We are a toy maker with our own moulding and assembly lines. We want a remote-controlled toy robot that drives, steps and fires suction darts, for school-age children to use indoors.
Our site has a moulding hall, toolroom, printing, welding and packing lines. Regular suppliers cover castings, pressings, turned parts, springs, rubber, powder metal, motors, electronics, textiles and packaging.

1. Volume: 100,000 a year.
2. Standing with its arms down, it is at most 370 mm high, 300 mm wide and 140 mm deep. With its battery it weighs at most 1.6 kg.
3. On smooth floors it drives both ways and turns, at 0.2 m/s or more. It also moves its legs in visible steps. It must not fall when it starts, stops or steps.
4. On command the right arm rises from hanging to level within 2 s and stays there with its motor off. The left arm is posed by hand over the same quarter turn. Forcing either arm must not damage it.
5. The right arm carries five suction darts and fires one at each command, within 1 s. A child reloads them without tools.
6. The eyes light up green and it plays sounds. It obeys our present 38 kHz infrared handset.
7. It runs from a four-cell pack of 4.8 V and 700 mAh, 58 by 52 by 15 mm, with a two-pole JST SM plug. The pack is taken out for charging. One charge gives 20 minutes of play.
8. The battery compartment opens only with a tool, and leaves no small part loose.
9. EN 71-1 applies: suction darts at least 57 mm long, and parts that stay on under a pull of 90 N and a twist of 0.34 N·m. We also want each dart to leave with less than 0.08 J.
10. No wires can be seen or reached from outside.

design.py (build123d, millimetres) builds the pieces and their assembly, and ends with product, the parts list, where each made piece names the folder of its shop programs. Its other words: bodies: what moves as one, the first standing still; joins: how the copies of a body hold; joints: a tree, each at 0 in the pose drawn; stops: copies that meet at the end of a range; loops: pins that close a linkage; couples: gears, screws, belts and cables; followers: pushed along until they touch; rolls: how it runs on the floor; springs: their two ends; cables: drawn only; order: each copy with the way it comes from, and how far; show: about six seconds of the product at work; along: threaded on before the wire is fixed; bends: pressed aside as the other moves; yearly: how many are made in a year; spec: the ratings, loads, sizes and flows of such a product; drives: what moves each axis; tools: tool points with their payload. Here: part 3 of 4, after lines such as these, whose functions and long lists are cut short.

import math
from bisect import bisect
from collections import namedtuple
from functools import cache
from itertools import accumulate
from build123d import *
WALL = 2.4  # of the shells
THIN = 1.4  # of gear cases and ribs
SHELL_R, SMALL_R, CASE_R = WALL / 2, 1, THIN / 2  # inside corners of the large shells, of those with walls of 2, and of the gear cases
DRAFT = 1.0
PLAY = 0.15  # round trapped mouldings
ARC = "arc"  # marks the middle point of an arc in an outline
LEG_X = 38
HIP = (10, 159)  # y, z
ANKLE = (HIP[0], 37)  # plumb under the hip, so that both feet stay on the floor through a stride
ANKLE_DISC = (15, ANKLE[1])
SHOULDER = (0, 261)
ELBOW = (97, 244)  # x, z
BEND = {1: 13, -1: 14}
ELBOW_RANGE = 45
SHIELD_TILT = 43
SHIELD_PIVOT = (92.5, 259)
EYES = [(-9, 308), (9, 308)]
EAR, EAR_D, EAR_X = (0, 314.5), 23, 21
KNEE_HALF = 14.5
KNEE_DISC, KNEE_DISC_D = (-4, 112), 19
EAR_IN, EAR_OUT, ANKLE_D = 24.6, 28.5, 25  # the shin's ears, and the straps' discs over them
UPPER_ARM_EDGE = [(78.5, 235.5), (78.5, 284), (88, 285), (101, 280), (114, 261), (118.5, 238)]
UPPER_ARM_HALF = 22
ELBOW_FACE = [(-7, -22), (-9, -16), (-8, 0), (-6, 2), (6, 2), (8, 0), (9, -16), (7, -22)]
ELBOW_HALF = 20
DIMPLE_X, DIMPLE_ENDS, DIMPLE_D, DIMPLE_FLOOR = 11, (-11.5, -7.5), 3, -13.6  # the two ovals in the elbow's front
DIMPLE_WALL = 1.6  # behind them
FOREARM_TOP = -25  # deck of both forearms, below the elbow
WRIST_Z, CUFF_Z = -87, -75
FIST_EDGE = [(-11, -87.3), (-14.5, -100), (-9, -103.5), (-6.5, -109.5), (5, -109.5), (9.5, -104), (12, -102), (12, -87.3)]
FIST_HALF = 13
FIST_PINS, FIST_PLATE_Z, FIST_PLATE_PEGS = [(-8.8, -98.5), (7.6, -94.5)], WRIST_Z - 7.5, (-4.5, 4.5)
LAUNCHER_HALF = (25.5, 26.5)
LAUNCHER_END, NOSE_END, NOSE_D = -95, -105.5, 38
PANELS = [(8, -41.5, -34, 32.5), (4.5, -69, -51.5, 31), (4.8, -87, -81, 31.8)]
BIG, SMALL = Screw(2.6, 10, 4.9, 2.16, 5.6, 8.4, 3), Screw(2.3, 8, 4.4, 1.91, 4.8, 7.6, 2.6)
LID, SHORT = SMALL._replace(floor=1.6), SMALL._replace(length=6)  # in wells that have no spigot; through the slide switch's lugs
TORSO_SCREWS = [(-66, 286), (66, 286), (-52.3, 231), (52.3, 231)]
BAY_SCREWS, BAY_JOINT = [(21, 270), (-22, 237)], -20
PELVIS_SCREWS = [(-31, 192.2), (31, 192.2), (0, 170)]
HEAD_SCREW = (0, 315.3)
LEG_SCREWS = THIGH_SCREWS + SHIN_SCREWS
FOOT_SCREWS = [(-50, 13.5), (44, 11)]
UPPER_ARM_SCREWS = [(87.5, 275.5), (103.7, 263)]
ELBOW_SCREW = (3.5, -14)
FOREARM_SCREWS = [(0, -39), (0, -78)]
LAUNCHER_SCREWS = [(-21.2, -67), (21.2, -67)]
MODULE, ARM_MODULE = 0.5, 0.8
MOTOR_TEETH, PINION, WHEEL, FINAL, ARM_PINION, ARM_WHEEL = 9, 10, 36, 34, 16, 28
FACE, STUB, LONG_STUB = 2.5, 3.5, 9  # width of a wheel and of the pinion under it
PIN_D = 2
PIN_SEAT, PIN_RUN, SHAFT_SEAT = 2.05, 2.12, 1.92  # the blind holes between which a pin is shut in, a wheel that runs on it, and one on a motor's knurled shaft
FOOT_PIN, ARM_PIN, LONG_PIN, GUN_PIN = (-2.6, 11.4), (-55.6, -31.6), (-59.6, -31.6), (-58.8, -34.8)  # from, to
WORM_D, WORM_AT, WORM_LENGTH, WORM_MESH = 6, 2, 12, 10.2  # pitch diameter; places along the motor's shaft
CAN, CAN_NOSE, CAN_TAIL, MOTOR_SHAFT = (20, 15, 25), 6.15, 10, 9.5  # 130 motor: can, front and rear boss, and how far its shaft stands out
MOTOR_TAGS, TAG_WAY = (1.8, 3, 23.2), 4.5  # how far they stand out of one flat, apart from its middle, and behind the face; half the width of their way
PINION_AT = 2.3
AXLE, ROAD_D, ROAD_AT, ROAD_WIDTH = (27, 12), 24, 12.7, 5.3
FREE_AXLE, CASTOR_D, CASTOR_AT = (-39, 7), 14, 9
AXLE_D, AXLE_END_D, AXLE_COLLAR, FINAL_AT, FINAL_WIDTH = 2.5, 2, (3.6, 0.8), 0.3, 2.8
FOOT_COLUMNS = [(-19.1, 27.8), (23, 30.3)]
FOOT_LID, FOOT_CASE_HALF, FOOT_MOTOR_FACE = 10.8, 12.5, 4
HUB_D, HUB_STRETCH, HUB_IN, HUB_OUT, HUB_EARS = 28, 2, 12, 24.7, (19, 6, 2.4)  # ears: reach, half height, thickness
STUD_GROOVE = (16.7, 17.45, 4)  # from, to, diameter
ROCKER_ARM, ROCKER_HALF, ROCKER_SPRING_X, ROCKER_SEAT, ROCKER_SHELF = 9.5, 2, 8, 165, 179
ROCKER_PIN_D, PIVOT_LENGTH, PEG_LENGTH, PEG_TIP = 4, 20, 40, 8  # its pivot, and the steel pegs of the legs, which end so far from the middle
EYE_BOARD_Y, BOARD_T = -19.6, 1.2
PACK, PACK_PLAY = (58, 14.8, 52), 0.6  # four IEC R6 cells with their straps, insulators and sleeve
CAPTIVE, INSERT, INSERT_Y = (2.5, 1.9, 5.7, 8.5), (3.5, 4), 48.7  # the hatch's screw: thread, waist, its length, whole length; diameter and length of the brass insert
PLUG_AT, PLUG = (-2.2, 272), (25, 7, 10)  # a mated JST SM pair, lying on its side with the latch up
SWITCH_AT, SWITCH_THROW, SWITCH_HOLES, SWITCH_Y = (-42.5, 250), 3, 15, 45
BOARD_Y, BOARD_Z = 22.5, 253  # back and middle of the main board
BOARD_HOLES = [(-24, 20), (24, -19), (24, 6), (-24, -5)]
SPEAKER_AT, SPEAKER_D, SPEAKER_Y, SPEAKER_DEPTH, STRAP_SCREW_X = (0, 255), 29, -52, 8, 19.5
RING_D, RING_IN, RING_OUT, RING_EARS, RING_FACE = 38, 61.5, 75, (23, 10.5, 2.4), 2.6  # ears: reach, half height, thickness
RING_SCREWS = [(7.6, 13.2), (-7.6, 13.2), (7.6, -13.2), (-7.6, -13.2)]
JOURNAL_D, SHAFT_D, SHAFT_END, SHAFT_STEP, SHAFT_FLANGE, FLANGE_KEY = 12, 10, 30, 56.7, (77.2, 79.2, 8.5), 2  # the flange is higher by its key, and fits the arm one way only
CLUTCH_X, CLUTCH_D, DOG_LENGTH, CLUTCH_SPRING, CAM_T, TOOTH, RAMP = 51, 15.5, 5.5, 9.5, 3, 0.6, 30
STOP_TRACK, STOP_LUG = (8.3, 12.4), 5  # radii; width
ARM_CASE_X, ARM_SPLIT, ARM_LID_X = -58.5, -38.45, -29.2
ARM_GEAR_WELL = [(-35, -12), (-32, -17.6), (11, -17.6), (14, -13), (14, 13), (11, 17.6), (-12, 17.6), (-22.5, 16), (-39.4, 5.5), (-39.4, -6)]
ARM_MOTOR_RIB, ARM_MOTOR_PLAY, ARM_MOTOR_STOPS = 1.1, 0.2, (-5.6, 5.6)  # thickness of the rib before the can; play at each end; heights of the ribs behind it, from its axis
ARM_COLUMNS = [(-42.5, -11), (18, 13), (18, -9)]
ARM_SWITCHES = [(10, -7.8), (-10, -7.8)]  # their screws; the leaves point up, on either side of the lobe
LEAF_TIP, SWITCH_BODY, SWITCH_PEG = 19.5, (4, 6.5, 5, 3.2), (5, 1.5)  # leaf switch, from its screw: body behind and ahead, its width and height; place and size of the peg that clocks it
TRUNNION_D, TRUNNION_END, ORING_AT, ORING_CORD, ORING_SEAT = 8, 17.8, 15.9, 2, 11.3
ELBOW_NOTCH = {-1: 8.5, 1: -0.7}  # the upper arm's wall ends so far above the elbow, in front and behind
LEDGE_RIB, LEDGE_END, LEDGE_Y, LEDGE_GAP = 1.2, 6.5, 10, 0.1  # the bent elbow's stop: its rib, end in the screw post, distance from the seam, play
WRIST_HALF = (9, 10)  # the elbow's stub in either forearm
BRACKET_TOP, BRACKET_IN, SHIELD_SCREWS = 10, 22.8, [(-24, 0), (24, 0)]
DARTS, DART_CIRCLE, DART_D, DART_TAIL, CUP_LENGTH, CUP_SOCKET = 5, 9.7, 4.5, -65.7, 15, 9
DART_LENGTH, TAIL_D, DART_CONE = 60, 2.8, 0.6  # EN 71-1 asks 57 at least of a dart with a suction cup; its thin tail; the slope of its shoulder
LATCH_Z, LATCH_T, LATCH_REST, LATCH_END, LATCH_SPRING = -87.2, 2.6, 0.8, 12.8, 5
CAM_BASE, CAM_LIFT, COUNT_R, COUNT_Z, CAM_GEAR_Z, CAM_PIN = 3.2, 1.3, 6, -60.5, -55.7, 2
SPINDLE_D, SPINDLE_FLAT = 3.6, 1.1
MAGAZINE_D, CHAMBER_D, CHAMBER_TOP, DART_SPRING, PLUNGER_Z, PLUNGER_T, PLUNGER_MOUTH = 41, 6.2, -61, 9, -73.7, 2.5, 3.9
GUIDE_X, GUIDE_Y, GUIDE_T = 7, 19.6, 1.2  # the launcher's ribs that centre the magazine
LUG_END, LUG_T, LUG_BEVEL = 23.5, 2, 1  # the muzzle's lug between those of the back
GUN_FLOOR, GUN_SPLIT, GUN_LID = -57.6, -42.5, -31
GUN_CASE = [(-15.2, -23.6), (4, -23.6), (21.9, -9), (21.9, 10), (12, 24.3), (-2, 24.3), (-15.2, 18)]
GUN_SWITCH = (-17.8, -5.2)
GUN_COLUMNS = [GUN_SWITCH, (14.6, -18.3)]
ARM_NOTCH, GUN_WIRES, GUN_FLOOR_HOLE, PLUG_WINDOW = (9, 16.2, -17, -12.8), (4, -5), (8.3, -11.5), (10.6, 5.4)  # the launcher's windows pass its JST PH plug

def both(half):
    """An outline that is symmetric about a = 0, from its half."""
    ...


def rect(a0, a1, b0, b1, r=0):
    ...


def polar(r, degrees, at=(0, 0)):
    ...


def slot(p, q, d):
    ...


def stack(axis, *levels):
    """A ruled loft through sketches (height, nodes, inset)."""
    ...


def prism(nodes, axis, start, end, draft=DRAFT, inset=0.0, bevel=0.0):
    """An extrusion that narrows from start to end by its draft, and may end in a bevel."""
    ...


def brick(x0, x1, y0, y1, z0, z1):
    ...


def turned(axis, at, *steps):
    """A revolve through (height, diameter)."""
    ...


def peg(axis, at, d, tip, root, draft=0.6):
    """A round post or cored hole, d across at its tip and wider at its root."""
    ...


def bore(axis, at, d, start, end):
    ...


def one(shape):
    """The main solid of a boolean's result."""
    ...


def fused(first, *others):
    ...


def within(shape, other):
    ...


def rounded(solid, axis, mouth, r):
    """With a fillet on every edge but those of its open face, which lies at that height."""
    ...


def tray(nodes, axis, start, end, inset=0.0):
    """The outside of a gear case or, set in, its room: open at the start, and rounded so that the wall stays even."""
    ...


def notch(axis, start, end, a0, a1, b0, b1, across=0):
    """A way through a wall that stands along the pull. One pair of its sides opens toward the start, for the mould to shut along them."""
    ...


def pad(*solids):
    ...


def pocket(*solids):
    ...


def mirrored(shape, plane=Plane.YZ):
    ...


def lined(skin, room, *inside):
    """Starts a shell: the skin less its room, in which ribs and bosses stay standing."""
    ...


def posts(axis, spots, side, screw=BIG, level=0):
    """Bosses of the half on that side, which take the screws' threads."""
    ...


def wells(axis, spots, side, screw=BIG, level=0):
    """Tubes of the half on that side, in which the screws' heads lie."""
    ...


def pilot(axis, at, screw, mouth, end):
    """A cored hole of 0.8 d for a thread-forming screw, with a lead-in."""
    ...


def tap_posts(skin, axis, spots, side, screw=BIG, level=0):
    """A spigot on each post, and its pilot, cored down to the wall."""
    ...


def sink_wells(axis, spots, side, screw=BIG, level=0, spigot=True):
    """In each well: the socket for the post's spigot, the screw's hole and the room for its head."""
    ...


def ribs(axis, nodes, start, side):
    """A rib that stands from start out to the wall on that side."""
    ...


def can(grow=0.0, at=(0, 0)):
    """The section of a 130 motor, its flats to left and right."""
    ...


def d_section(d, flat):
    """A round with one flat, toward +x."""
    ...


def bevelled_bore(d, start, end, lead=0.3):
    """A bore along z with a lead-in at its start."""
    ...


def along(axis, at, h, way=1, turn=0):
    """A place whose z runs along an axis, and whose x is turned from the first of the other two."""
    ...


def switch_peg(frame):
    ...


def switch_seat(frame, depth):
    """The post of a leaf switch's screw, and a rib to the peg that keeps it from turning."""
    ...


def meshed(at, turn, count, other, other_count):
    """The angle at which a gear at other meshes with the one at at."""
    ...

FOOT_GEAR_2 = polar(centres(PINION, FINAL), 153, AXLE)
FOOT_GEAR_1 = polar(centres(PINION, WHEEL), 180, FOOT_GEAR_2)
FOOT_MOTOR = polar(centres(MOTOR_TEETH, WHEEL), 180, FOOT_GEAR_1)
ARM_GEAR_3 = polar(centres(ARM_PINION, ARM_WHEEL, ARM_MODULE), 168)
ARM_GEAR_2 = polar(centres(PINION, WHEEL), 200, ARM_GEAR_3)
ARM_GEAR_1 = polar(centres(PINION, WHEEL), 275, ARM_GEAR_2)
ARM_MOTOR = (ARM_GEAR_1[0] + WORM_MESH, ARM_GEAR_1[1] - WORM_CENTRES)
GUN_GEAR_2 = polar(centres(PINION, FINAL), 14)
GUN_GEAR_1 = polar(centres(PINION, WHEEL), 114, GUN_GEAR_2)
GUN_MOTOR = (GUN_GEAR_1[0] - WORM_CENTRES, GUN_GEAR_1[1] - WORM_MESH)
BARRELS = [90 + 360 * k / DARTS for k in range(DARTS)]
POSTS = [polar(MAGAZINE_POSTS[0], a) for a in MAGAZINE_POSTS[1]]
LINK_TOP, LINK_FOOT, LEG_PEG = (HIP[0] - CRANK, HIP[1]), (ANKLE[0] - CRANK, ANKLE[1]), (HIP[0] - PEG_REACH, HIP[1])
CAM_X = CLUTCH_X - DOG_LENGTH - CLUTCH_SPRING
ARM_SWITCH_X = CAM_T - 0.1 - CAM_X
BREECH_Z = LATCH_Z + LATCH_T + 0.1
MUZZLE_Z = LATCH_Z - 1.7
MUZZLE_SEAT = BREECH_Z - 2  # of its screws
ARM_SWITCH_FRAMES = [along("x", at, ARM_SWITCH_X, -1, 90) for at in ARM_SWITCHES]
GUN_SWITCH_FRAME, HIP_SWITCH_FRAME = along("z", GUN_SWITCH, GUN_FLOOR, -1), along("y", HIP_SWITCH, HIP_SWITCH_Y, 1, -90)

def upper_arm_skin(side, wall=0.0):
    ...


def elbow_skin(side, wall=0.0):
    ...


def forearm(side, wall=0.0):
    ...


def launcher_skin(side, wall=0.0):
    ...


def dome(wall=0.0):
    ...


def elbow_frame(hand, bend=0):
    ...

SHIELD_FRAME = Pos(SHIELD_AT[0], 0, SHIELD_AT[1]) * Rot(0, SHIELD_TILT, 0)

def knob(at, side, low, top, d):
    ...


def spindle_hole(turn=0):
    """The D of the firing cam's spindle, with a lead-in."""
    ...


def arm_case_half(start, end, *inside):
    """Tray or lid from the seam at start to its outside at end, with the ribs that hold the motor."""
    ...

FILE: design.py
def make_arm_case():
    """Two ribs behind the motor take the worm's thrust, and keep the worm off the front rib."""
    floor, end, (face, z) = ARM_CASE_X + THIN + 0.1, ARM_SPLIT - 9.1, ARM_MOTOR
    behind = face + CAN[2] + ARM_MOTOR_PLAY
    stops = [prism(rect(behind, behind + 4, z + high - 0.6, z + high + 0.6), "x", ARM_SPLIT, end, -0.6) for high in ARM_MOTOR_STOPS]
    with BuildPart() as piece:
        arm_case_half(ARM_SPLIT, end, *stops)
        pad(tray(ARM_GEAR_WELL, "x", ARM_SPLIT - 8.2, ARM_CASE_X), peg("x", ARM_GEAR_3, 4.4, LONG_PIN[0] - 1.2, ARM_CASE_X + 0.5))
        pocket(tray(ARM_GEAR_WELL, "x", ARM_SPLIT + 0.1, floor, THIN - 0.15).cut(peg("x", ARM_GEAR_2, 5, -52.1, -60), peg("x", ARM_GEAR_1, 4.4, -49, -60)))
        pocket(bore("x", (0, 0), JOURNAL_D + 0.2, -60, -55), *(bore("x", at, SMALL.d + 0.3, -60, -56) for at in RING_SCREWS[::2]), *(pilot("x", at, SMALL, ARM_SPLIT, ARM_SPLIT - 7) for at in ARM_COLUMNS))
        pocket(*(bore("x", at, PIN_SEAT, ARM_PIN[0] - 0.05, -47) for at in (ARM_GEAR_1, ARM_GEAR_2)), bore("x", ARM_GEAR_3, PIN_SEAT, LONG_PIN[0] - 0.05, -50))
    return piece.part


def make_arm_case_lid():
    pins, inside, (face, z) = (ARM_GEAR_1, ARM_GEAR_2, ARM_GEAR_3), ARM_LID_X - THIN + 0.3, ARM_MOTOR
    with BuildPart() as piece:
        arm_case_half(ARM_SPLIT, ARM_LID_X)
        pad(*(peg("x", at, 4.4, ARM_SPLIT + FACE / 2 + 0.3, inside) for at in pins), peg("x", polar(6, 120, ARM_GEAR_2), 2.6, -45.6, inside), peg("x", polar(6, 280, ARM_GEAR_3), 2.6, -48.65, inside))
        pad(*(switch_seat(frame, ARM_LID_X - THIN / 2 - ARM_SWITCH_X) for frame in ARM_SWITCH_FRAMES), *(peg("x", at, SMALL.post, ARM_LID_X + 2, ARM_LID_X - THIN / 2) for at in ARM_SWITCHES))
        pocket(*(peg("x", at, PIN_SEAT, ARM_PIN[1] + 0.1, ARM_SPLIT, 0.55) for at in pins), *(pilot("x", at, SMALL, ARM_SWITCH_X, ARM_LID_X + 2.5) for at in ARM_SWITCHES))
        pocket(bore("x", (0, 0), SHAFT_D + 0.4, -32, -27), prism(rect(*ARM_NOTCH), "x", ARM_SPLIT - 0.1, ARM_SPLIT + 2.8))  # the leads of switches and motor are laid into notches at the seam
        pocket(notch("x", ARM_SPLIT - 0.1, ARM_LID_X + 0.1, face + MOTOR_TAGS[2] - 2, face + CAN[2] + 4, z - TAG_WAY, z + TAG_WAY, across=1))
        sink_wells("x", ARM_COLUMNS, 1, LID, ARM_SPLIT, spigot=False)
    return piece.part


# ---------------------------------------------------------------- upper arms and shields
def upper_arm_half(side, *inside):
    """Of the left arm."""
    x0, x1, half = SHAFT_FLANGE
    tilted = lambda solid: solid.moved(elbow_frame(1))
    skin = upper_arm_skin(side)
    flange_block = ribs("y", rect(74, x1 + 1.6, SHOULDER[1] - half - 1.6, SHOULDER[1] + half + FLANGE_KEY + 1.6), 0, side)
    cheeks = [tilted(ribs("y", rect(hand * 13.7, hand * 19.4, -12, 7.4), 0, side)) for hand in (-1, 1)]
    plate = prism([(79.6, 245), (84, 248), (84, 268), (79.6, 264)], "y", side * 15, side * (UPPER_ARM_HALF + 0.2), 3, 0, 0.8)
    pad(skin, plate, peg("y", SHIELD_PIVOT, 9, side * BRACKET_IN, side * 20.5, 3))
    pocket(upper_arm_skin(side, 1.85).cut(flange_block, *cheeks, peg("y", SHIELD_PIVOT, 5, side * 17.6, side * 30), *inside))
    pocket(tilted(prism(rect(-14, 14, -16, ELBOW_NOTCH[side]), "y", side * 26, -side, -0.6, 0.2)))
    pocket(prism(rect(x0, x1, SHOULDER[1] - half, SHOULDER[1] + half + FLANGE_KEY), "y", -side * 0.1, side * (half + 0.1), DRAFT, -0.05), bore("x", SHOULDER, JOURNAL_D + 0.1, 73, x0 + 0.5), bore("x", SHOULDER, 7, x1 - 0.5, x1 + 3))
    seats = [tilted(turned("x", (0, 0), *((hand * x, d) for x, d in ((12, TRUNNION_D + 0.15), (ORING_AT - 1.2, TRUNNION_D + 0.15), (ORING_AT - 1.15, ORING_SEAT), (ORING_AT + 1.15, ORING_SEAT), (ORING_AT + 1.2, TRUNNION_D + 0.15), (TRUNNION_END - 0.3, TRUNNION_D + 0.15), (TRUNNION_END + 0.2, TRUNNION_D - 2))))) for hand in (-1, 1)]
    pocket(*seats, pilot("y", SHIELD_PIVOT, SMALL, side * BRACKET_IN, side * 17))
    return skin


def elbow_stop():
    """A ledge on which the top edge of the bent elbow lands, with a rib up to the roof."""
    top, bend = max(z for _, z in ELBOW_FACE), math.radians(ELBOW_RANGE)
    z, roof = ELBOW_HALF * math.sin(bend) + top * math.cos(bend) + LEDGE_GAP, max(z for _, z in UPPER_ARM_EDGE) - ELBOW[1]
    return ribs("y", [(-LEDGE_RIB, z), (LEDGE_END, z), (LEDGE_END, z + THIN), (0, z + THIN), (0, roof), (-LEDGE_RIB, roof)], LEDGE_Y, -1).moved(elbow_frame(1))


@cache
def make_left_arm_front():
    with BuildPart() as piece:
        skin = upper_arm_half(-1, *posts("y", UPPER_ARM_SCREWS, -1), elbow_stop())
        tap_posts(skin, "y", UPPER_ARM_SCREWS, -1)
    return piece.part


@cache
def make_left_arm_back():
    with BuildPart() as piece:
        upper_arm_half(1, *wells("y", UPPER_ARM_SCREWS, 1))
        inner, outer = STOP_TRACK[0] + 0.25, STOP_TRACK[1] - 0.25
        lugs = [prism(rect(RING_OUT - RING_FACE + 0.1, RING_OUT + 1, SHOULDER[1] + way * inner, SHOULDER[1] + way * 14), "y", 0, STOP_LUG) for way in (-1, 1)]
        pad(*(within(lug, bore("x", SHOULDER, 2 * outer, RING_IN, RING_OUT + 2)) for lug in lugs))  # the shoulder's stops
        sink_wells("y", UPPER_ARM_SCREWS, 1)
    return piece.part


def make_right_arm_front():
    return mirrored(make_left_arm_front())


def make_right_arm_back():
    return mirrored(make_left_arm_back())


def make_shield():
    with BuildPart() as piece:
        lined(dome(), dome(WALL), *(peg("z", at, 5, BRACKET_TOP, 30) for at in SHIELD_SCREWS))
        pocket(*(pilot("z", at, SMALL, BRACKET_TOP, 17.5) for at in SHIELD_SCREWS))
    return piece.part


def bracket_eye():
    at = (SHIELD_FRAME.inverse() * Pos(SHIELD_PIVOT[0], 0, SHIELD_PIVOT[1])).position
    return at.X, at.Z


def plain_bracket():
    """A yoke over the upper arm, in the shield's frame."""
    eye, low = bracket_eye(), BRACKET_TOP - 2
    lean = lambda z: (eye[1] - z) * math.tan(math.radians(DRAFT))
    section = lambda half, top: prism([(-half - lean(-32), -32), (half + lean(-32), -32), (half + lean(top), top), (-half - lean(top), top)], "x", -40, 40, 0)
    edge = [(-11.96, BRACKET_TOP), (-12, low), (-11.5, 2), polar(7.5, 205, eye), (*polar(7.5, 280, eye), ARC), polar(7.5, 355, eye), (21, low), (20.96, BRACKET_TOP)]
    with BuildPart() as piece:
        pad(within(prism(edge, "y", -30, 30, 0), section(BRACKET_IN + 2.2, BRACKET_TOP)))
        pocket(section(BRACKET_IN + 0.045, low))
        pad(prism([(-30, -6), (-20, -9), (24, -12), (30, -6), (30, 6), (24, 12), (-20, 9), (-30, 6)], "z", low, BRACKET_TOP))
        pocket(*(prism(rect(x - 0.6, x + 0.6, side * (BRACKET_IN + 1.3), side * 28), "z", BRACKET_TOP + 1, end, 0.7) for side in (-1, 1) for x, end in ((-4, -1), (3, -7), (10, -8), (16, -8))))
        pocket(*(bore("z", at, SMALL.d + 0.3, 0, 12) for at in SHIELD_SCREWS))
    return piece.part


def eye_core(side):
    """What a side core forms at each eye: the screw's hole and a spoked recess."""
    eye, face = bracket_eye(), BRACKET_IN + 2.2
    spokes = [prism(slot(polar(7, a, eye), polar(-7, a, eye), 1.2), "y", 0, side * face, 0) for a in (SHIELD_TILT, SHIELD_TILT + 90)]
    recess = bore("y", eye, 12, side * (face - 0.8), side * 60).cut(bore("y", eye, 6.4, 0, side * face), *spokes)
    return fused(one(recess), bore("y", eye, SMALL.d + 0.3, side * (BRACKET_IN - 1), side * (face + 1)))


def make_bracket():
    with BuildPart() as piece:
        add(plain_bracket())
        pocket(eye_core(-1), eye_core(1))
    return piece.part


# ---------------------------------------------------------------- elbows and forearms
def elbow_half(side, *inside):
    half, deep = WRIST_HALF
    under, over = FOREARM_TOP - WALL, FOREARM_TOP + 0.05
    stub = [(0, under - 1.8), (half + 2.5, under - 1.8), (half + 2.5, under), (half, under), (half, over), (half + 1.7, over), (half + 1.7, -22), (0, -22)]
    trunnions = within(turned("x", (0, 0), (-TRUNNION_END, TRUNNION_D - 2), (0.6 - TRUNNION_END, TRUNNION_D), (TRUNNION_END - 0.6, TRUNNION_D), (TRUNNION_END, TRUNNION_D - 2)), brick(-30, 30, 0, side * 9, -9, 9))
    pad(elbow_skin(side), prism(both(stub), "y", 0, side * deep), trunnions)
    pocket(fused(elbow_skin(side, 2), prism(rect(2 - half, half - 2, -35, -19), "y", 0, side * (deep - 2)), prism(rect(-6, 6, 2, 12), "y", 0, side * 5)).cut(*inside))


def dimples(wall=0.0):
    return [prism(slot(*((hand * DIMPLE_X, z) for z in DIMPLE_ENDS), DIMPLE_D + 2 * wall), "y", -ELBOW_HALF, DIMPLE_FLOOR + wall, 2) for hand in (-1, 1)]


def make_elbow_front():
    with BuildPart() as piece:
        elbow_half(-1, *posts("y", [ELBOW_SCREW], -1, SMALL), *dimples(DIMPLE_WALL))
        tap_posts(elbow_skin(-1), "y", [ELBOW_SCREW], -1, SMALL)
        pocket(*(prism(rect(hand * 2.4, hand * 4, -9, 3), "y", -ELBOW_HALF - 1, 0.9 - ELBOW_HALF, 5) for hand in (-1, 1)), prism(rect(-2.6, 2.6, -9, -7.5), "y", -ELBOW_HALF - 1, 0.7 - ELBOW_HALF, 5))
        pocket(*(prism(rect(-5.5, 5.5, z - 0.8, z + 0.8), "y", -ELBOW_HALF - 1, 0.7 - ELBOW_HALF, 5) for z in (-15, -18.5)))
        pocket(*dimples())
    return piece.part


def make_elbow_back():
    with BuildPart() as piece:
        elbow_half(1, *wells("y", [ELBOW_SCREW], 1, SMALL))
        pad(*(within(bore("x", (17.6, -4.4), 8.4, x - 3, x + 3), prism(rect(x - 2.3, x + 2.3, -12, 2), "y", 18.4, 26, 3)) for x in (-5.2, 0, 5.2)))  # knuckles
        sink_wells("y", [ELBOW_SCREW], 1, SMALL)
    return piece.part


def wrist_opening(side, z):
    return notch("y", -side * 0.1, side * (WRIST_HALF[1] + 0.1), -WRIST_HALF[0] - 0.1, WRIST_HALF[0] + 0.1, z - 4.1, z + 4.1)


def forearm_half(side, *inside):
    between = lambda z0, z1, wall=0.0: prism(rect(-30, 30, z0, z1), "y", -side, side * 30, 0.6, wall)
    rim = prism([(-30, WRIST_Z), (30, WRIST_Z), (30, -19), (-14, FOREARM_TOP + 0.6), (-30, FOREARM_TOP + 0.6)], "y", -side, side * 30, 0.6)
    skin, room = within(forearm(side), rim), forearm(side, 2)
    pad(skin, within(forearm(side, -1.3), between(WRIST_Z + 1, CUFF_Z)))
    pocket(rounded(within(room, between(WRIST_Z, FOREARM_TOP, WALL - 0.1)), "y", 0, SMALL_R).cut(*inside), within(room, between(FOREARM_TOP, -11)))
    pocket(wrist_opening(side, FOREARM_TOP - 1), wrist_opening(side, WRIST_Z + 1))
    pocket(prism([(-9.6, -33), (-8.6, -33), (-8.6, -60), (-14, -71), (-15, -71), (-9.6, -59.7)], "y", side * 10, side * 30, -0.7).cut(forearm(side, 0.5)))  # panel line
    return skin


def make_forearm_front():
    with BuildPart() as piece:
        skin = forearm_half(-1, *posts("y", FOREARM_SCREWS, -1))
        tap_posts(skin, "y", FOREARM_SCREWS, -1)
    return piece.part


def make_forearm_back():
    with BuildPart() as piece:
        forearm_half(1, *wells("y", FOREARM_SCREWS, 1))
        sink_wells("y", FOREARM_SCREWS, 1)
    return piece.part


def fist_half(side):
    half, deep = WRIST_HALF
    above, grip = WRIST_Z + WALL, rect(-4, 4, -101.5, -94, 1)
    neck = [(0, WRIST_Z - 1), (half, WRIST_Z - 1), (half, above), (half + 2.5, above), (half + 2.5, above + 1.6), (0, above + 1.6)]
    bosses = [prism(rect(x - 4, x + 4, z - 1.9, z + 1.9), "y", -side, side * 15, -0.6) for x, z in FIST_PINS]
    with BuildPart() as piece:
        pad(prism(FIST_EDGE, "y", 0, side * FIST_HALF, 1.5, 0, 2), prism(both(neck), "y", 0, side * deep), knob((-8, -91.5), side, 9, FIST_HALF + 0.6, 4.4))
        pocket(fused(prism(FIST_EDGE, "y", 0, side * (FIST_HALF - 1.8), 1.5, 1.7, 1.2), prism(rect(2 - half, half - 2, WRIST_Z - 4, -78), "y", 0, side * (deep - 2))).cut(prism(grip, "y", -side, side * 15, -1, -1.3), *bosses))
        pocket(*(bore("x", (0, FIST_PLATE_Z + z), 2.3, FIST_EDGE[-1][0] - 2.2, FIST_EDGE[-1][0] + 1) for z in FIST_PLATE_PEGS))
        if side < 0:
            pad(*(turned("y", at, (-1, 2.05), (2.1, 1.95), (2.5, 1.4)) for at in FIST_PINS))
        else:
            pocket(*(peg("y", at, 1.95, 9, -0.1) for at in FIST_PINS))
        knuckles = [prism(slot(p, q, 0.9), "y", side * (FIST_HALF - 0.6), side * (FIST_HALF + 1), 0) for p, q in (((-3, -95), (-4, -88)), ((3, -95), (9, -88)), ((3, -100), (11, -104)), ((-3, -100), (-10, -105)), ((0, -100), (0, -111)))]
        pocket(prism(grip, "y", -side * 0.1, side * 15, -1), *knuckles)
    return piece.part


def make_fist_front():
    return fist_half(-1)


def make_fist_back():
    return fist_half(1)


def make_fist_plate():
    with BuildPart() as piece:
        pad(prism(rect(-10.5, 10.5, -7, 7, 1), "z", 0, 2.6, 3, 0, 0.6), *(peg("z", (0, z), 2.15, -1.8, 0.5) for z in FIST_PLATE_PEGS))
    return piece.part


# ---------------------------------------------------------------- launcher
def launcher_half(side, *inside):
    wide, deep = LAUNCHER_HALF
    skin = launcher_skin(side)
    plates = [prism(rect(hand * (wide - 4), hand * (wide + out), z0, z1), "y", 0, side * y, 2, 0, 0.5) for hand in (-1, 1) for z0, z1, y, out in ((-69, -44, 8, 0.9), (-91, -77, 7, 0.3))]
    knobs = [within(turned("x", (0, -36), (hand * (wide - 1), 11), (hand * (wide + 2.4), 9), (hand * (wide + 3), 6)), brick(-40, 40, 0, side * 9, -50, -20)) for hand in (-1, 1)]
    rams = [within(turned("z", (hand * 13.8, side * (deep - 0.6)), (-58, 2), (-57.5, 3.4), (-53.5, 3.4), (-53.3, 6), (-44, 6), (-43, 4)), brick(-30, 30, side * (deep - 0.5), side * 40, -60, -40)) for hand in (-1, 1)]
    fins = [stack("y", (side * 17, rect(hand * 12.5, hand * 20.5, z - 1.05, z + 1.05)), (side * 24.5, rect(hand * 12.7, hand * 19.5, z - 0.9, z + 0.9)), (side * (deep + 1.5), rect(hand * 13.2, hand * 16.5, z - 0.6, z + 0.6)))
            for hand in (-1, 1) for z in (-78.5, -81.5, -84.5, -87.5, -90.5)]
    pad(skin, *plates, *knobs, *rams, *fins)
    shelves = [ribs("y", rect(-30, 30, z - 0.55, z + 0.55), 0, side) for z in (MUZZLE_Z - 0.9, BREECH_Z + 1.5 + 0.9)]
    guides = [ribs("y", rect(x - GUIDE_T / 2, x + GUIDE_T / 2, MUZZLE_Z - 1, BREECH_Z + 2.5), GUIDE_Y, side) for x in (-GUIDE_X, GUIDE_X)]
    clear = bore("z", (0, 0), MAGAZINE_D - 1.8, MUZZLE_Z - 3, BREECH_Z + 5)
    pocket(launcher_skin(side, 2).cut(*(shelf.cut(clear) for shelf in shelves), *guides, *inside))
    pocket(wrist_opening(side, FOREARM_TOP - 1), bore("z", (0, 0), 29, NOSE_END - 1, NOSE_END + 3.5))
    pocket(*(turned("x", (0, -36), (hand * (wide + 1.8), 2.6), (hand * (wide + 3.1), 4.4)) for hand in (-1, 1)))
    pocket(*(prism(rect(-half, half, z0, z1), "y", side * (y + 0.5), side * (y - 0.7), 10) for half, z0, z1, y in PANELS))
    return skin


def make_launcher_front():
    with BuildPart() as piece:
        skin = launcher_half(-1, *posts("y", LAUNCHER_SCREWS, -1, SMALL))
        tap_posts(skin, "y", LAUNCHER_SCREWS, -1, SMALL)
    return piece.part


def make_launcher_back():
    with BuildPart() as piece:
        launcher_half(1, *wells("y", LAUNCHER_SCREWS, 1, SMALL))
        sink_wells("y", LAUNCHER_SCREWS, 1, SMALL)
    return piece.part


def make_muzzle():
    """Five barrels under a plate whose channels guide the latches. Its lug keeps the magazine from turning in the launcher."""
    bores, floor = [polar(DART_CIRCLE, a) for a in BARRELS], LATCH_Z - 0.1
    shoulder, end = LATCH_END + CAM_LIFT + 0.4, LATCH_END + LATCH_SPRING
    channel = prism([(0, -3.65), (shoulder, -3.65), (shoulder, -1.35), (end, -1.35), (end, 1.35), (shoulder, 1.35), (shoulder, 3.65), (0, 3.65)], "z", floor, BREECH_Z + 1, 0)
    lug = GUIDE_X - GUIDE_T / 2 - PLAY
    with BuildPart() as piece:
        pad(peg("z", (0, 0), MAGAZINE_D - 0.1, MUZZLE_Z, BREECH_Z), *(peg("z", at, 7.3, NOSE_END - 3, MUZZLE_Z + 0.5, 1) for at in bores), peg("z", (0, 0), 5.6, MUZZLE_Z - CAM_PIN - 1.4, MUZZLE_Z + 0.5))
        pad(prism(both([(0, end), (lug, end), (lug, LUG_END - LUG_BEVEL), (lug - LUG_BEVEL, LUG_END), (0, LUG_END)]), "z", BREECH_Z, BREECH_Z - LUG_T))
        pocket(*(channel.rotate(Axis.Z, a) for a in BARRELS), bore("z", (0, 0), 14.6, floor, BREECH_Z + 1))
        pocket(*(peg("z", at, DART_D + 0.2, floor + 0.1, NOSE_END - 3.1, 0.55) for at in bores), bevelled_bore(3, floor, MUZZLE_Z - CAM_PIN - 0.1), *(turned("z", at, (BREECH_Z + 0.1, SMALL.d + 0.2), (MUZZLE_SEAT, SMALL.d + 0.3), (MUZZLE_SEAT, SMALL.head + 0.4), (MUZZLE_Z - 0.1, SMALL.head + 0.5)) for at in POSTS))
    return piece.part


def make_breech():
    """Five spring chambers on a plate that covers the latches. Each narrows at its end and grips its spring's last coil, so that nothing drops out as it is put on."""
    bores, plate = [polar(DART_CIRCLE, a) for a in BARRELS], BREECH_Z + 1.5
    seat, grip = PLUNGER_Z + PLUNGER_T + DART_SPRING, SPRINGS["Dart spring"].outer - 0.04
    with BuildPart() as piece:
        pad(bore("z", (0, 0), MAGAZINE_D, BREECH_Z, plate), *(peg("z", at, CHAMBER_D + 2.2, CHAMBER_TOP, plate - 0.5) for at in bores))
        pad(*(peg("z", at, 4.4, GUN_FLOOR, plate - 0.5, 0.55) for at in POSTS), peg("z", (0, 0), SPINDLE_D + 2.8, COUNT_Z - 0.2, plate - 0.5))  # the middle one is the spindle's bearing
        for spots, r in (([*bores, (0, 0)], CASE_R), (POSTS, 0.4)):  # the posts stand close to the launcher's shelves
            fillet([piece.edges().filter_by(GeomType.CIRCLE).sort_by_distance((*at, plate))[0] for at in spots], r)
        pocket(*(turned("z", at, (seat, grip), (seat - 1, grip + 0.02), (seat - 1.6, CHAMBER_D - 0.2), (BREECH_Z - 0.1, CHAMBER_D + 0.2)) for at in bores), peg("z", (0, 0), SPINDLE_D + 0.12, COUNT_Z, BREECH_Z - 0.1))
        pocket(*(pilot("z", at, SMALL, GUN_FLOOR, GUN_FLOOR - 12) for at in POSTS), *(pilot("z", at, SMALL, BREECH_Z, BREECH_Z + 12) for at in POSTS))
    return piece.part


def make_latch():
    """The outer edge of its slot lies in the dart's groove until the cam lifts it."""
    nose = CAM_BASE + 1.2
    with BuildPart() as piece:
        pad(prism([(nose, 1.2), (CAM_BASE, 0, ARC), (nose, -1.2), (5, -1.8), (6.4, -3.5), (LATCH_END, -3.5), (LATCH_END, 3.5), (6.4, 3.5), (5, 1.8)], "z", 0, LATCH_T, 0))
        pocket(prism(slot((DART_CIRCLE - CAM_LIFT - 0.3, 0), (DART_CIRCLE - LATCH_REST, 0), DART_D + 0.4), "z", -1, 4, 0))
    return piece.part


def make_plunger():
    """A bush round the dart's tail; its spigot is tight in the spring's first coil."""
    spring, hole = SPRINGS["Dart spring"], TAIL_D + 0.2
    grip = spring.outer - 2 * spring.wire + 0.04
    with BuildPart() as piece:
        pad(turned("z", (0, 0), (0, CHAMBER_D - 0.4), (PLUNGER_T, CHAMBER_D - 0.4), (PLUNGER_T, grip), (PLUNGER_T + 1, grip - 0.02), (PLUNGER_T + 1.3, grip - 0.4)))
        pocket(turned("z", (0, 0), (-0.1, PLUNGER_MOUTH + 0.2 * DART_CONE), ((PLUNGER_MOUTH - hole) / 2 / DART_CONE, hole), (PLUNGER_T + 2, hole)))
    return piece.part

def make_firing_cam():
    """One moulding with its spindle, whose single flat times the count wheel to the lobe."""
    shoulder, top, foot = COUNT_Z - LATCH_Z, CAM_GEAR_Z + FINAL_WIDTH - LATCH_Z, MUZZLE_Z - CAM_PIN - LATCH_Z
    with BuildPart() as piece:
        pad(prism([polar(CAM_BASE, -32), polar(CAM_BASE + CAM_LIFT, -3), polar(CAM_BASE + CAM_LIFT, 3), polar(CAM_BASE, 32), (-CAM_BASE, 0, ARC)], "z", 0, LATCH_T, 0))
        pad(peg("z", (0, 0), SPINDLE_D + 0.02, shoulder, 1), turned("z", (0, 0), (1, 2.9), (foot + 0.3, 2.82), (foot, 2.3)))
        pad(prism(d_section(SPINDLE_D, SPINDLE_FLAT), "z", shoulder - 1, top, 0, 0, 0.3).rotate(Axis.Z, 180))
    return piece.part


def make_count_wheel():
    """Closes a leaf switch at every shot."""
    with BuildPart() as piece:
        pad(bore("z", (0, 0), 7, 0, 2.5), *(prism(slot(polar(2, 360 * k / DARTS), polar(COUNT_R - 1.2, 360 * k / DARTS), 2.4), "z", 0, 2.5, 0) for k in range(DARTS)))
        pocket(spindle_hole())
    return piece.part


def plug_window(at, turn, start, end):
    wide, high = PLUG_WINDOW
    return prism(rect(-wide / 2, wide / 2, -high / 2, high / 2, 1), "z", start, end, 0).moved(Pos(*at, 0) * Rot(0, 0, turn))


def gun_case_half(end):
    way, (x, face) = math.copysign(1, end - GUN_SPLIT), GUN_MOTOR
    holders = [prism(rect(x - 11, x + reach, y - 0.6, y + 0.6), "z", GUN_SPLIT, end, -0.6) for y, reach in ((face - 13.8, 9), (face - 23, 5))]  # the rear one stops short of the tags
    if way > 0:
        holders.append(prism(rect(x - 11, x + 1.5, face + 0.2, face + 1.4), "z", GUN_SPLIT, end, -0.6))
    pad(tray(GUN_CASE, "z", GUN_SPLIT, end), *(peg("z", at, 7.2, end, GUN_SPLIT) for at in GUN_COLUMNS))
    pocket(tray(GUN_CASE, "z", GUN_SPLIT - way * 0.1, end - way * (THIN - 0.05), THIN - 0.1).cut(*holders))
    pocket(prism(can(0.1, (x, GUN_SPLIT)), "y", face - CAN[2] - 0.1, face - 5, 0), bore("y", (x, GUN_SPLIT), 6.3, face - 1, face + 2.5), bore("y", (x, GUN_SPLIT), 12, face - 30, face - 24))


def make_gun_case():
    floor = GUN_FLOOR + THIN
    with BuildPart() as piece:
        gun_case_half(GUN_FLOOR)
        pad(peg("z", GUN_GEAR_1, 4.4, GUN_SPLIT - FACE / 2 - LONG_STUB - 0.3, floor - 0.5), *(peg("z", at, 4.4, GUN_PIN[0] - 1.2, GUN_FLOOR + 0.5) for at in (GUN_GEAR_1, GUN_GEAR_2)))
        pad(switch_peg(GUN_SWITCH_FRAME))
        pocket(plug_window(GUN_FLOOR_HOLE, 39, GUN_FLOOR - 1, floor + 1))
        pocket(bore("z", (0, 0), SPINDLE_D + 0.4, GUN_FLOOR - 1, floor + 1), *(bore("z", at, SMALL.d + 0.3, GUN_FLOOR - 1, floor + 1) for at in POSTS), pilot("z", GUN_SWITCH, SMALL, GUN_FLOOR, GUN_FLOOR + 6))
        pocket(*(bore("z", at, PIN_SEAT, GUN_PIN[0] - 0.05, -50) for at in (GUN_GEAR_1, GUN_GEAR_2)), *(pilot("z", at, SMALL, GUN_SPLIT, end) for at, end in zip(GUN_COLUMNS, (GUN_SPLIT - 7.5, floor))))
    return piece.part


def make_gun_case_lid():
    pins, inside = (GUN_GEAR_1, GUN_GEAR_2), GUN_LID - 1
    with BuildPart() as piece:
        gun_case_half(GUN_LID)
        pad(*(peg("z", at, 4.4, GUN_SPLIT + FACE / 2 + 0.3, inside) for at in pins), peg("z", polar(6, -50, GUN_GEAR_2), 2.6, -49.6, inside))
        pocket(*(peg("z", at, PIN_SEAT, GUN_PIN[1] + 0.1, GUN_SPLIT, 0.55) for at in pins), plug_window(GUN_WIRES, 0, GUN_LID - 2, GUN_LID + 1))
        sink_wells("z", GUN_COLUMNS, 1, LID, GUN_SPLIT, spigot=False)
    return piece.part


def make_dart_shaft():
    """From its tail at z = 0 downward. Its shoulder cocks the plunger, the latch lies in its groove, and its blunt head has two necks into which the cup is moulded."""
    g0, g1 = LATCH_Z + LATCH_T - DART_TAIL, LATCH_Z - 0.3 - DART_TAIL
    cup, neck = CUP_LENGTH - DART_LENGTH, 2.8
    cone = lambda d: (PLUNGER_Z - DART_TAIL + (PLUNGER_MOUTH - d) / 2 / DART_CONE, d)
    head = [(cup - depth, d) for start in (1, 5) for depth, d in ((start, DART_D), (start, neck), (start + 2.5, neck), (start + 2.5, DART_D))]
    with BuildPart() as piece:
        pad(turned("z", (0, 0), (0, TAIL_D - 0.8), (-0.4, TAIL_D), cone(TAIL_D), cone(DART_D), (g0, DART_D), (g0, 3.2), (g1, 3.2), (g1 - 0.4, DART_D), *head, (cup - CUP_SOCKET + 0.5, DART_D), (cup - CUP_SOCKET, DART_D - 1)))
    return piece.part


def solid_dart_cup():
    with BuildPart() as piece:
        pad(turned("z", (0, 0), (0, 6.8), (4 - CUP_LENGTH, 7.2), (0.7 - CUP_LENGTH, 11), (-CUP_LENGTH, 11)))
        pocket(turned("z", (0, 0), (-CUP_LENGTH - 0.1, 9.6), (2.6 - CUP_LENGTH, 5), (3.6 - CUP_LENGTH, 1.5)))
    return piece.part


def shaft_in_cup():
    return make_dart_shaft().moved(Pos(0, 0, DART_LENGTH - CUP_LENGTH))


def make_dart_cup():
    """Moulded over the shaft's head in a TPE that bonds to ABS; bond and necks bear the 90 N pull that EN 71-1 asks."""
    with BuildPart() as piece:
        add(solid_dart_cup())
        pocket(shaft_in_cup())
    return piece.part


# ---------------------------------------------------------------- bought parts
def make_screw(screw):
    d, length, head, high = screw[:4]
    with BuildPart() as piece:
        pad(turned("z", (0, 0), (-length, 0.2 * d), (0.8 * d - length, d), (0, d), (0, head), (0.58 * high, head), (high, 0.67 * head)))
        pocket(brick(-0.5 * d, 0.5 * d, -0.25, 0.25, high - 1, 3), brick(-0.25, 0.25, -0.5 * d, 0.5 * d, high - 1, 3))
    return piece.part


def make_hatch_screw():
    d, waist, free, length = CAPTIVE
    with BuildPart() as piece:
        pad(turned("z", (0, 0), (-length, waist), (0.3 - length, d), (-free, d), (-free, waist), (0, waist), (0, 2 * d), (0.9, 2 * d), (2.1, 2.9)))
        pocket(brick(-0.5 * d, 0.5 * d, -0.25, 0.25, 1.1, 3), brick(-0.25, 0.25, -0.5 * d, 0.5 * d, 1.1, 3))
    return piece.part


def make_retainer():
    """It springs over the thread of the hatch's screw and grips its waist, so that the undone screw stays in the hatch."""
    with BuildPart() as piece:
        pad(bore("z", (0, 0), 4.4, 0, 0.4))
        pocket(bore("z", (0, 0), CAPTIVE[1] - 0.04, -1, 1))
    return piece.part


def make_insert():
    with BuildPart() as piece:
        pad(bore("z", (0, 0), INSERT[0], -INSERT[1], 0))
        pocket(bore("z", (0, 0), CAPTIVE[0], -INSERT[1] - 1, 1))
    return piece.part


def make_pin(d, length):
    with BuildPart() as piece:
        Cylinder(d / 2, length, align=(Align.CENTER, Align.CENTER, Align.MIN))
        chamfer(piece.edges().filter_by(GeomType.CIRCLE), d / 10)
    return piece.part


def make_clip(groove, outside, thickness):
    with BuildPart() as piece:
        pad(bore("z", (0, 0), outside, 0, thickness))
        pocket(bore("z", (0, 0), groove, -1, 2), brick(0, outside, -0.42 * groove, 0.42 * groove, -1, 2))
    return piece.part


def make_o_ring():
    with BuildPart() as piece:
        Torus((TRUNNION_D + ORING_CORD) / 2, ORING_CORD / 2)
    return piece.part


Spring = namedtuple("Spring", "wire outer coils free fitted")
SPRINGS = {"Clutch spring": Spring(1.2, 14, 3.5, 22, CLUTCH_SPRING), "Rocker spring": Spring(1, 5.8, 6, 15.3, ROCKER_SHELF - ROCKER_SEAT),
           "Dart spring": Spring(0.5, 5.6, 12, 23, DART_SPRING), "Latch spring": Spring(0.25, 2.5, 8, 7, LATCH_SPRING)}


def make_spring(name):
    spring = SPRINGS[name]
    with BuildPart() as piece:
        with BuildSketch():
            Circle(spring.outer / 2)
            Circle(spring.outer / 2 - spring.wire, mode=Mode.SUBTRACT)
        extrude(amount=spring.fitted)
    return piece.part


def make_motor():
    out, apart, behind = MOTOR_TAGS
    with BuildPart() as piece:
        pad(prism(can(), "z", -CAN[2], 0, 0), bore("z", (0, 0), CAN_TAIL, -CAN[2] - 2, -1), bore("z", (0, 0), CAN_NOSE, -1, 1.6))
        pad(*(brick(CAN[1] / 2 - 1, CAN[1] / 2 + out, way * apart - 0.2, way * apart + 0.2, -behind - 0.8, -behind + 0.8) for way in (-1, 1)))
        pocket(bore("z", (0, 0), PIN_D + 0.05, -CAN[2], 2))
    return piece.part


def make_motor_shaft():
    with BuildPart() as piece:
        pad(bore("z", (0, 0), PIN_D, 0.05 - CAN[2], MOTOR_SHAFT))
    return piece.part


def make_worm():
    """One start, right-handed, module 0.5; it is pressed on until the shaft meets the floor of its bore."""
    lead, tip, root = math.pi * MODULE, WORM_D / 2 + MODULE, WORM_D / 2 - 1.25 * MODULE
    gap = lambda r: lead / 4 + 0.03 + (r - WORM_D / 2) * math.tan(math.radians(20))
    section = Face(Wire.make_polygon([(r, 0, way * gap(r)) for r, way in ((root, -1), (tip + 0.1, -1), (tip + 0.1, 1), (root, 1))]))
    turn = Solid.sweep(section, Wire([Edge.make_helix(lead, lead, WORM_D / 2)]), is_frenet=True)
    with BuildPart() as piece:
        pad(bore("z", (0, 0), 2 * tip, 0, WORM_LENGTH).rotate(Axis.Z, 90))
        for k in range(-1, 9):
            pocket(turn.moved(Pos(0, 0, k * lead)))
        pocket(bevelled_bore(SHAFT_SEAT, 0, MOTOR_SHAFT - WORM_AT))
    return piece.part


def make_leaf_switch():
    """About its screw; the leaves point along +x."""
    behind, ahead, width, high = SWITCH_BODY
    with BuildPart() as piece:
        pad(brick(-behind, ahead, -width / 2, width / 2, 0, high))
        pocket(bore("z", (0, 0), 2.4, -1, 5), bore("z", (SWITCH_PEG[0], 0), SWITCH_PEG[1] + 0.05, -1, 5))
    return piece.part


def make_switch_leaf():
    with BuildPart() as piece:
        pad(brick(SWITCH_BODY[1], LEAF_TIP, -0.075, 0.075, 0.4, SWITCH_BODY[3] - 0.4))
    return piece.part


def make_slide_switch():
    with BuildPart() as piece:
        pad(brick(-3, 3, -5.5, 0, -5.2, 5.2), brick(-3, 3, -0.5, 0, -9.8, 9.8))
        pocket(*(bore("y", (0, way * SWITCH_HOLES / 2), 2.5, -1, 1) for way in (-1, 1)), brick(-1.1, 1.1, -2, 1, -1 - SWITCH_THROW / 2, 1 + SWITCH_THROW / 2))
    return piece.part


def make_switch_lever():
    with BuildPart() as piece:
        pad(brick(-1.02, 1.02, -1.95, 6, -1, 1))
    return piece.part


def make_pack():
    """Four AA cells in a shrink sleeve."""
    with BuildPart() as piece:
        pad(prism(slot((PACK[1] / 2 - PACK[0] / 2, 0), (PACK[0] / 2 - PACK[1] / 2, 0), PACK[1]), "z", -PACK[2] / 2, PACK[2] / 2, 0))
    return piece.part


def make_plug():
    """A mated pair of JST SM housings, two poles."""
    with BuildPart() as piece:
        Box(PLUG[0], PLUG[1], PLUG[2])
        pocket(*(brick(-PLUG[0], PLUG[0], way * 1.6, way * 9, PLUG[2] / 2 - 2, 9) for way in (-1, 1)))  # leaves the latch standing
    return piece.part


def make_speaker():
    with BuildPart() as piece:
        pad(turned("z", (0, 0), (0, SPEAKER_D), (2.2, SPEAKER_D), (4.5, 17), (SPEAKER_DEPTH, 17)))
        pocket(turned("z", (0, 0), (-0.1, SPEAKER_D - 3), (2, 10)))
    return piece.part


def make_led():
    with BuildPart() as piece:
        pad(turned("z", (0, 0), (0, 3.8), (1, 3.8), (1, 3), (3.8, 3)), Solid.make_sphere(1.5, Plane.XY.offset(3.8), 0, 90))
    return piece.part


# ---------------------------------------------------------------- where the copies stand
HANDS = {"left": 1, "right": -1}
SIDES = (1, -1)
LEG = {name: Pos(hand * LEG_X, 0, 0) for name, hand in HANDS.items()}
ARM = {name: Pos(0, *SHOULDER) * Rot(0, 0, 90 - 90 * hand) for name, hand in HANDS.items()}
SHIELD = {name: Rot(0, 0, 90 - 90 * hand) * SHIELD_FRAME for name, hand in HANDS.items()}
FOREARM = {name: elbow_frame(hand, BEND[hand]) for name, hand in HANDS.items()}
CASE, GUN = Pos(0, *SHOULDER), FOREARM["right"]
CAM_TURN = BARRELS[0] - 180 / DARTS  # the firing cam rests between two latches
SWITCH_Z = SWITCH_AT[1] + SWITCH_THROW / 2  # on


def train(axis, turn, *stages):
    """The places of gears in mesh, from the output back. A stage is: centre, level, teeth of its pinion and of its wheel."""
    out = []
    for k, (at, level, pinion, _) in enumerate(stages):
        if k:
            turn = meshed(stages[k - 1][0], turn, stages[k - 1][3], at, pinion)
        out.append(along(axis, at, level, 1, turn))
    return out


def worm_on(motor, wheel):
    """The worm on its motor's shaft, turned so that its groove takes the wheel's nearest tooth."""
    seen = motor.inverse() * wheel * Pos(0, 0, LONG_STUB + FACE / 2)
    tooth = min(((seen * Pos(*polar(MODULE * WHEEL / 2, 360 * k / WHEEL))).position for k in range(WHEEL)), key=lambda p: math.hypot(p.X, p.Y))
    turn = math.degrees(math.atan2(seen.position.Y, seen.position.X)) - 360 * (tooth.Z - WORM_AT) / (math.pi * MODULE)
    return motor * Pos(0, 0, WORM_AT) * Rot(0, 0, turn)


def sunk(frame, axis, spots, side, screw=BIG, level=0):
    """Screws in their wells."""
    return [frame * along(axis, at, level + side * screw.floor, side) for at in spots]


def each(places):
    """The same on both hands: places(name, hand) gives the list for one."""
    return {name: places(name, hand) for name, hand in HANDS.items()}


def feet(*places):
    return each(lambda name, hand: [LEG[name] * at for at in places])


def barrels(place):
    return {"gun": [GUN * Rot(0, 0, a) * place for a in BARRELS]}


def tagged(tag, groups):
    return {f"{name} {tag}": places for name, places in groups.items()}


FOOT_TRAIN = train("x", 0, (AXLE, FINAL_AT, 0, FINAL), (FOOT_GEAR_2, FINAL_AT, PINION, WHEEL), (FOOT_GEAR_1, STUB, PINION, WHEEL), (FOOT_MOTOR, FOOT_MOTOR_FACE + PINION_AT, MOTOR_TEETH, 0))
ARM_TRAIN = [CASE * at for at in train("x", 0, ((0, 0), -SHAFT_STEP, 0, ARM_WHEEL), (ARM_GEAR_3, -SHAFT_STEP, ARM_PINION, WHEEL), (ARM_GEAR_2, -51.9, PINION, WHEEL), (ARM_GEAR_1, ARM_SPLIT - FACE / 2 - LONG_STUB, PINION, WHEEL))]
GUN_TRAIN = [GUN * at for at in train("z", CAM_TURN, ((0, 0), CAM_GEAR_Z, 0, FINAL), (GUN_GEAR_2, -55.9, PINION, WHEEL), (GUN_GEAR_1, GUN_SPLIT - FACE / 2 - LONG_STUB, PINION, WHEEL))]
MOTORS = {**feet(along("x", FOOT_MOTOR, FOOT_MOTOR_FACE, 1, 180)), "arm": [CASE * along("y", (ARM_SPLIT, ARM_MOTOR[1]), ARM_MOTOR[0], -1)], "gun": [GUN * along("y", (GUN_MOTOR[0], GUN_SPLIT), GUN_MOTOR[1])]}
LEAF_SWITCHES = {"arm": [CASE * at for at in ARM_SWITCH_FRAMES], "gun": [GUN * GUN_SWITCH_FRAME], "stride": [HIP_SWITCH_FRAME]}
WHEELS = feet(*(along("x", AXLE, side * ROAD_AT, side) for side in SIDES))
STRAP_Y = SPEAKER_Y + SPEAKER_DEPTH

PLACES = {  # piece: {where: places}
    "Ear": {"head": [along("x", EAR, side * EAR_X, side) for side in SIDES]},
    "Eye lamp": {"head": [along("y", at, EYE_BOARD_Y, -1) for at in EYES]},
    "Hip hub": each(lambda name, hand: [Pos(0, 0, HIP[1]) * Rot(0, 90 - 90 * hand, 0)]),
    "Link stud": each(lambda name, hand: [along("x", LINK_TOP, hand * HUB_IN, hand)]),
    "Hip clip": each(lambda name, hand: [along("x", LINK_TOP, hand * (HUB_IN + STUD_GROOVE[0]), hand, 90)]),
    "Rocker spring": each(lambda name, hand: [Pos(hand * ROCKER_SPRING_X, LEG_PEG[0], ROCKER_SEAT)]),
    "Leg peg": each(lambda name, hand: [along("x", LEG_PEG, hand * PEG_TIP, hand)]),
    "Leg link": feet(Pos(0, *LINK_FOOT)),
    "Link pin": feet(along("x", LINK_FOOT, -6)),
    "Ankle pin": feet(along("x", ANKLE, -27.5)),
    "Ankle cap": feet(*(along("x", ANKLE_DISC, side * (EAR_OUT + 1.6), side) for side in SIDES)),
    "Knee insert": feet(*(along("x", KNEE_DISC, side * KNEE_HALF, side, 90 - 90 * side) for side in SIDES)),
    **{name: feet(Pos()) for name in ("Strap left", "Strap right", "Trim left", "Trim right", "Foot case", "Foot case lid")},
    "Axle": feet(along("x", AXLE, 0)),
    "Road wheel": WHEELS,
    "Tyre": WHEELS,
    "Free axle": feet(along("x", FREE_AXLE, -17.5)),
    "Castor": feet(*(along("x", FREE_AXLE, side * CASTOR_AT, side) for side in SIDES)),
    "Final gear": feet(FOOT_TRAIN[0]),
    "Compound gear": feet(*FOOT_TRAIN[1:3]),
    "Bronze gear": {"arm": ARM_TRAIN[2:3], "gun": GUN_TRAIN[1:2]},
    "Motor pinion": feet(FOOT_TRAIN[3]),
    "Worm wheel": {"arm": ARM_TRAIN[3:], "gun": GUN_TRAIN[2:]},
    "Worm": {"arm": [worm_on(*MOTORS["arm"], ARM_TRAIN[3])], "gun": [worm_on(*MOTORS["gun"], GUN_TRAIN[2])]},
    "Motor": MOTORS,
    "Motor shaft": MOTORS,
    "Short gear pin": feet(*(along("x", at, FOOT_PIN[0]) for at in (FOOT_GEAR_2, FOOT_GEAR_1))),
    "Gear pin": {"arm": [CASE * along("x", at, ARM_PIN[0]) for at in (ARM_GEAR_2, ARM_GEAR_1)], "gun": [GUN * along("z", at, GUN_PIN[0]) for at in (GUN_GEAR_2, GUN_GEAR_1)]},
    "Long gear pin": {"arm": [CASE * along("x", ARM_GEAR_3, LONG_PIN[0])]},
    "Leaf switch": LEAF_SWITCHES,
    "Switch leaf": LEAF_SWITCHES,
    "Shoulder shaft": each(lambda name, hand: [ARM[name]]),
    "Clutch dog": each(lambda name, hand: [along("x", SHOULDER, hand * CLUTCH_X, -hand, 90 - 90 * hand)]),
    "Clutch spring": each(lambda name, hand: [along("x", SHOULDER, hand * CAM_X, hand)]),
    "Shoulder cam": each(lambda name, hand: [along("x", SHOULDER, hand * CAM_X, -hand, 90 - 90 * hand)]),
    "Shoulder clip": each(lambda name, hand: [along("x", SHOULDER, hand * (CAM_X - CAM_T), -hand, 180)]),
    **{name: each(lambda name, hand: [SHIELD[name]]) for name in ("Shield", "Bracket")},
    **{name: each(lambda name, hand: [FOREARM[name]]) for name in ("Elbow front", "Elbow back")},
    "O-ring": each(lambda name, hand: [FOREARM[name] * along("x", (0, 0), side * ORING_AT) for side in SIDES]),
    "Latch": barrels(Pos(0, 0, LATCH_Z)),
    "Latch spring": barrels(along("x", (0, LATCH_Z + LATCH_T / 2), LATCH_END)),
    "Plunger": barrels(Pos(DART_CIRCLE, 0, PLUNGER_Z)),
    "Dart spring": barrels(Pos(DART_CIRCLE, 0, PLUNGER_Z + PLUNGER_T)),
    "Dart shaft": barrels(Pos(DART_CIRCLE, 0, DART_TAIL)),
    "Dart cup": barrels(Pos(DART_CIRCLE, 0, DART_TAIL + CUP_LENGTH - DART_LENGTH)),
    "Long screw": {
        "torso": sunk(Pos(), "y", TORSO_SCREWS, 1) + sunk(Pos(), "y", BAY_SCREWS, 1, BIG, BAY_JOINT),
        "pelvis": sunk(Pos(), "y", PELVIS_SCREWS, 1),
        **tagged("leg", each(lambda name, hand: sunk(LEG[name], "x", LEG_SCREWS, -hand))),
        **tagged("foot", each(lambda name, hand: sunk(LEG[name], "x", FOOT_SCREWS, -hand))),
        **tagged("arm", each(lambda name, hand: sunk(Pos(), "y", [(hand * x, z) for x, z in UPPER_ARM_SCREWS], 1))),
        "forearm": sunk(FOREARM["left"], "y", FOREARM_SCREWS, 1),
    },
    "Screw": {
        "head": sunk(Pos(), "y", [HEAD_SCREW], 1, LID, EYE_BOARD_Y + BOARD_T),
        **tagged("bracket", each(lambda name, hand: [along("y", (hand * SHIELD_PIVOT[0], SHIELD_PIVOT[1]), side * (BRACKET_IN + 2.2), side) for side in SIDES])),
        **tagged("elbow", each(lambda name, hand: sunk(FOREARM[name], "y", [ELBOW_SCREW], 1, SMALL))),
        **tagged("switch", {name: [at * Pos(0, 0, SWITCH_BODY[3]) for at in places] for name, places in LEAF_SWITCHES.items()}),
        "launcher": sunk(GUN, "y", LAUNCHER_SCREWS, 1, SMALL),
        "muzzle": [GUN * along("z", at, MUZZLE_SEAT, -1) for at in POSTS],
        "speaker": [along("y", (side * STRAP_SCREW_X, SPEAKER_AT[1]), STRAP_Y + 1.8) for side in SIDES],
        "board": [along("y", (x, BOARD_Z + z), BOARD_Y - BOARD_T, -1) for x, z in BOARD_HOLES],
        **tagged("foot", feet(*(along("x", at, FOOT_CASE_HALF) for at in FOOT_COLUMNS))),
        "arm case": [CASE * along("x", at, ARM_CASE_X + THIN + 0.1) for at in RING_SCREWS[::2]],
        "arm lid": sunk(CASE, "x", ARM_COLUMNS, 1, LID, ARM_SPLIT),
        "detent": [CASE * along("x", (y, -z), -ARM_CASE_X - 2, -1) for y, z in RING_SCREWS[1:3]],
        **tagged("shield", each(lambda name, hand: [SHIELD[name] * along("z", at, BRACKET_TOP - 2, -1) for at in SHIELD_SCREWS])),
        "gun case": [GUN * along("z", at, GUN_FLOOR + THIN) for at in POSTS],
        "gun lid": sunk(GUN, "z", GUN_COLUMNS, 1, LID, GUN_SPLIT),
    },
    "Short screw": {"switch": [along("y", (SWITCH_AT[0], SWITCH_AT[1] + side * SWITCH_HOLES / 2), SWITCH_Y - 0.5, -1) for side in SIDES]},
}


def places(name):
    return [at for group in PLACES[name].values() for at in group]


def copies(names, *where):
    """The names of the copies that stand there; several pieces are parted by commas."""
    out = []
    for name in names.split(", "):
        tags = [tag for tag, group in PLACES[name].items() for _ in group] if name in PLACES else [None]
        out += [f"{name}-{k}" for k, tag in enumerate(tags, 1) if tag in where or not tag or not where]
    return out


# ---------------------------------------------------------------- what it is made of
WHITE, BLACK, ORANGE, RED, NATURAL = "#f2f1ee plastic", "#1d1d1f plastic", "#f0481c plastic", "#d6160f plastic", "#e9e4d4 plastic"
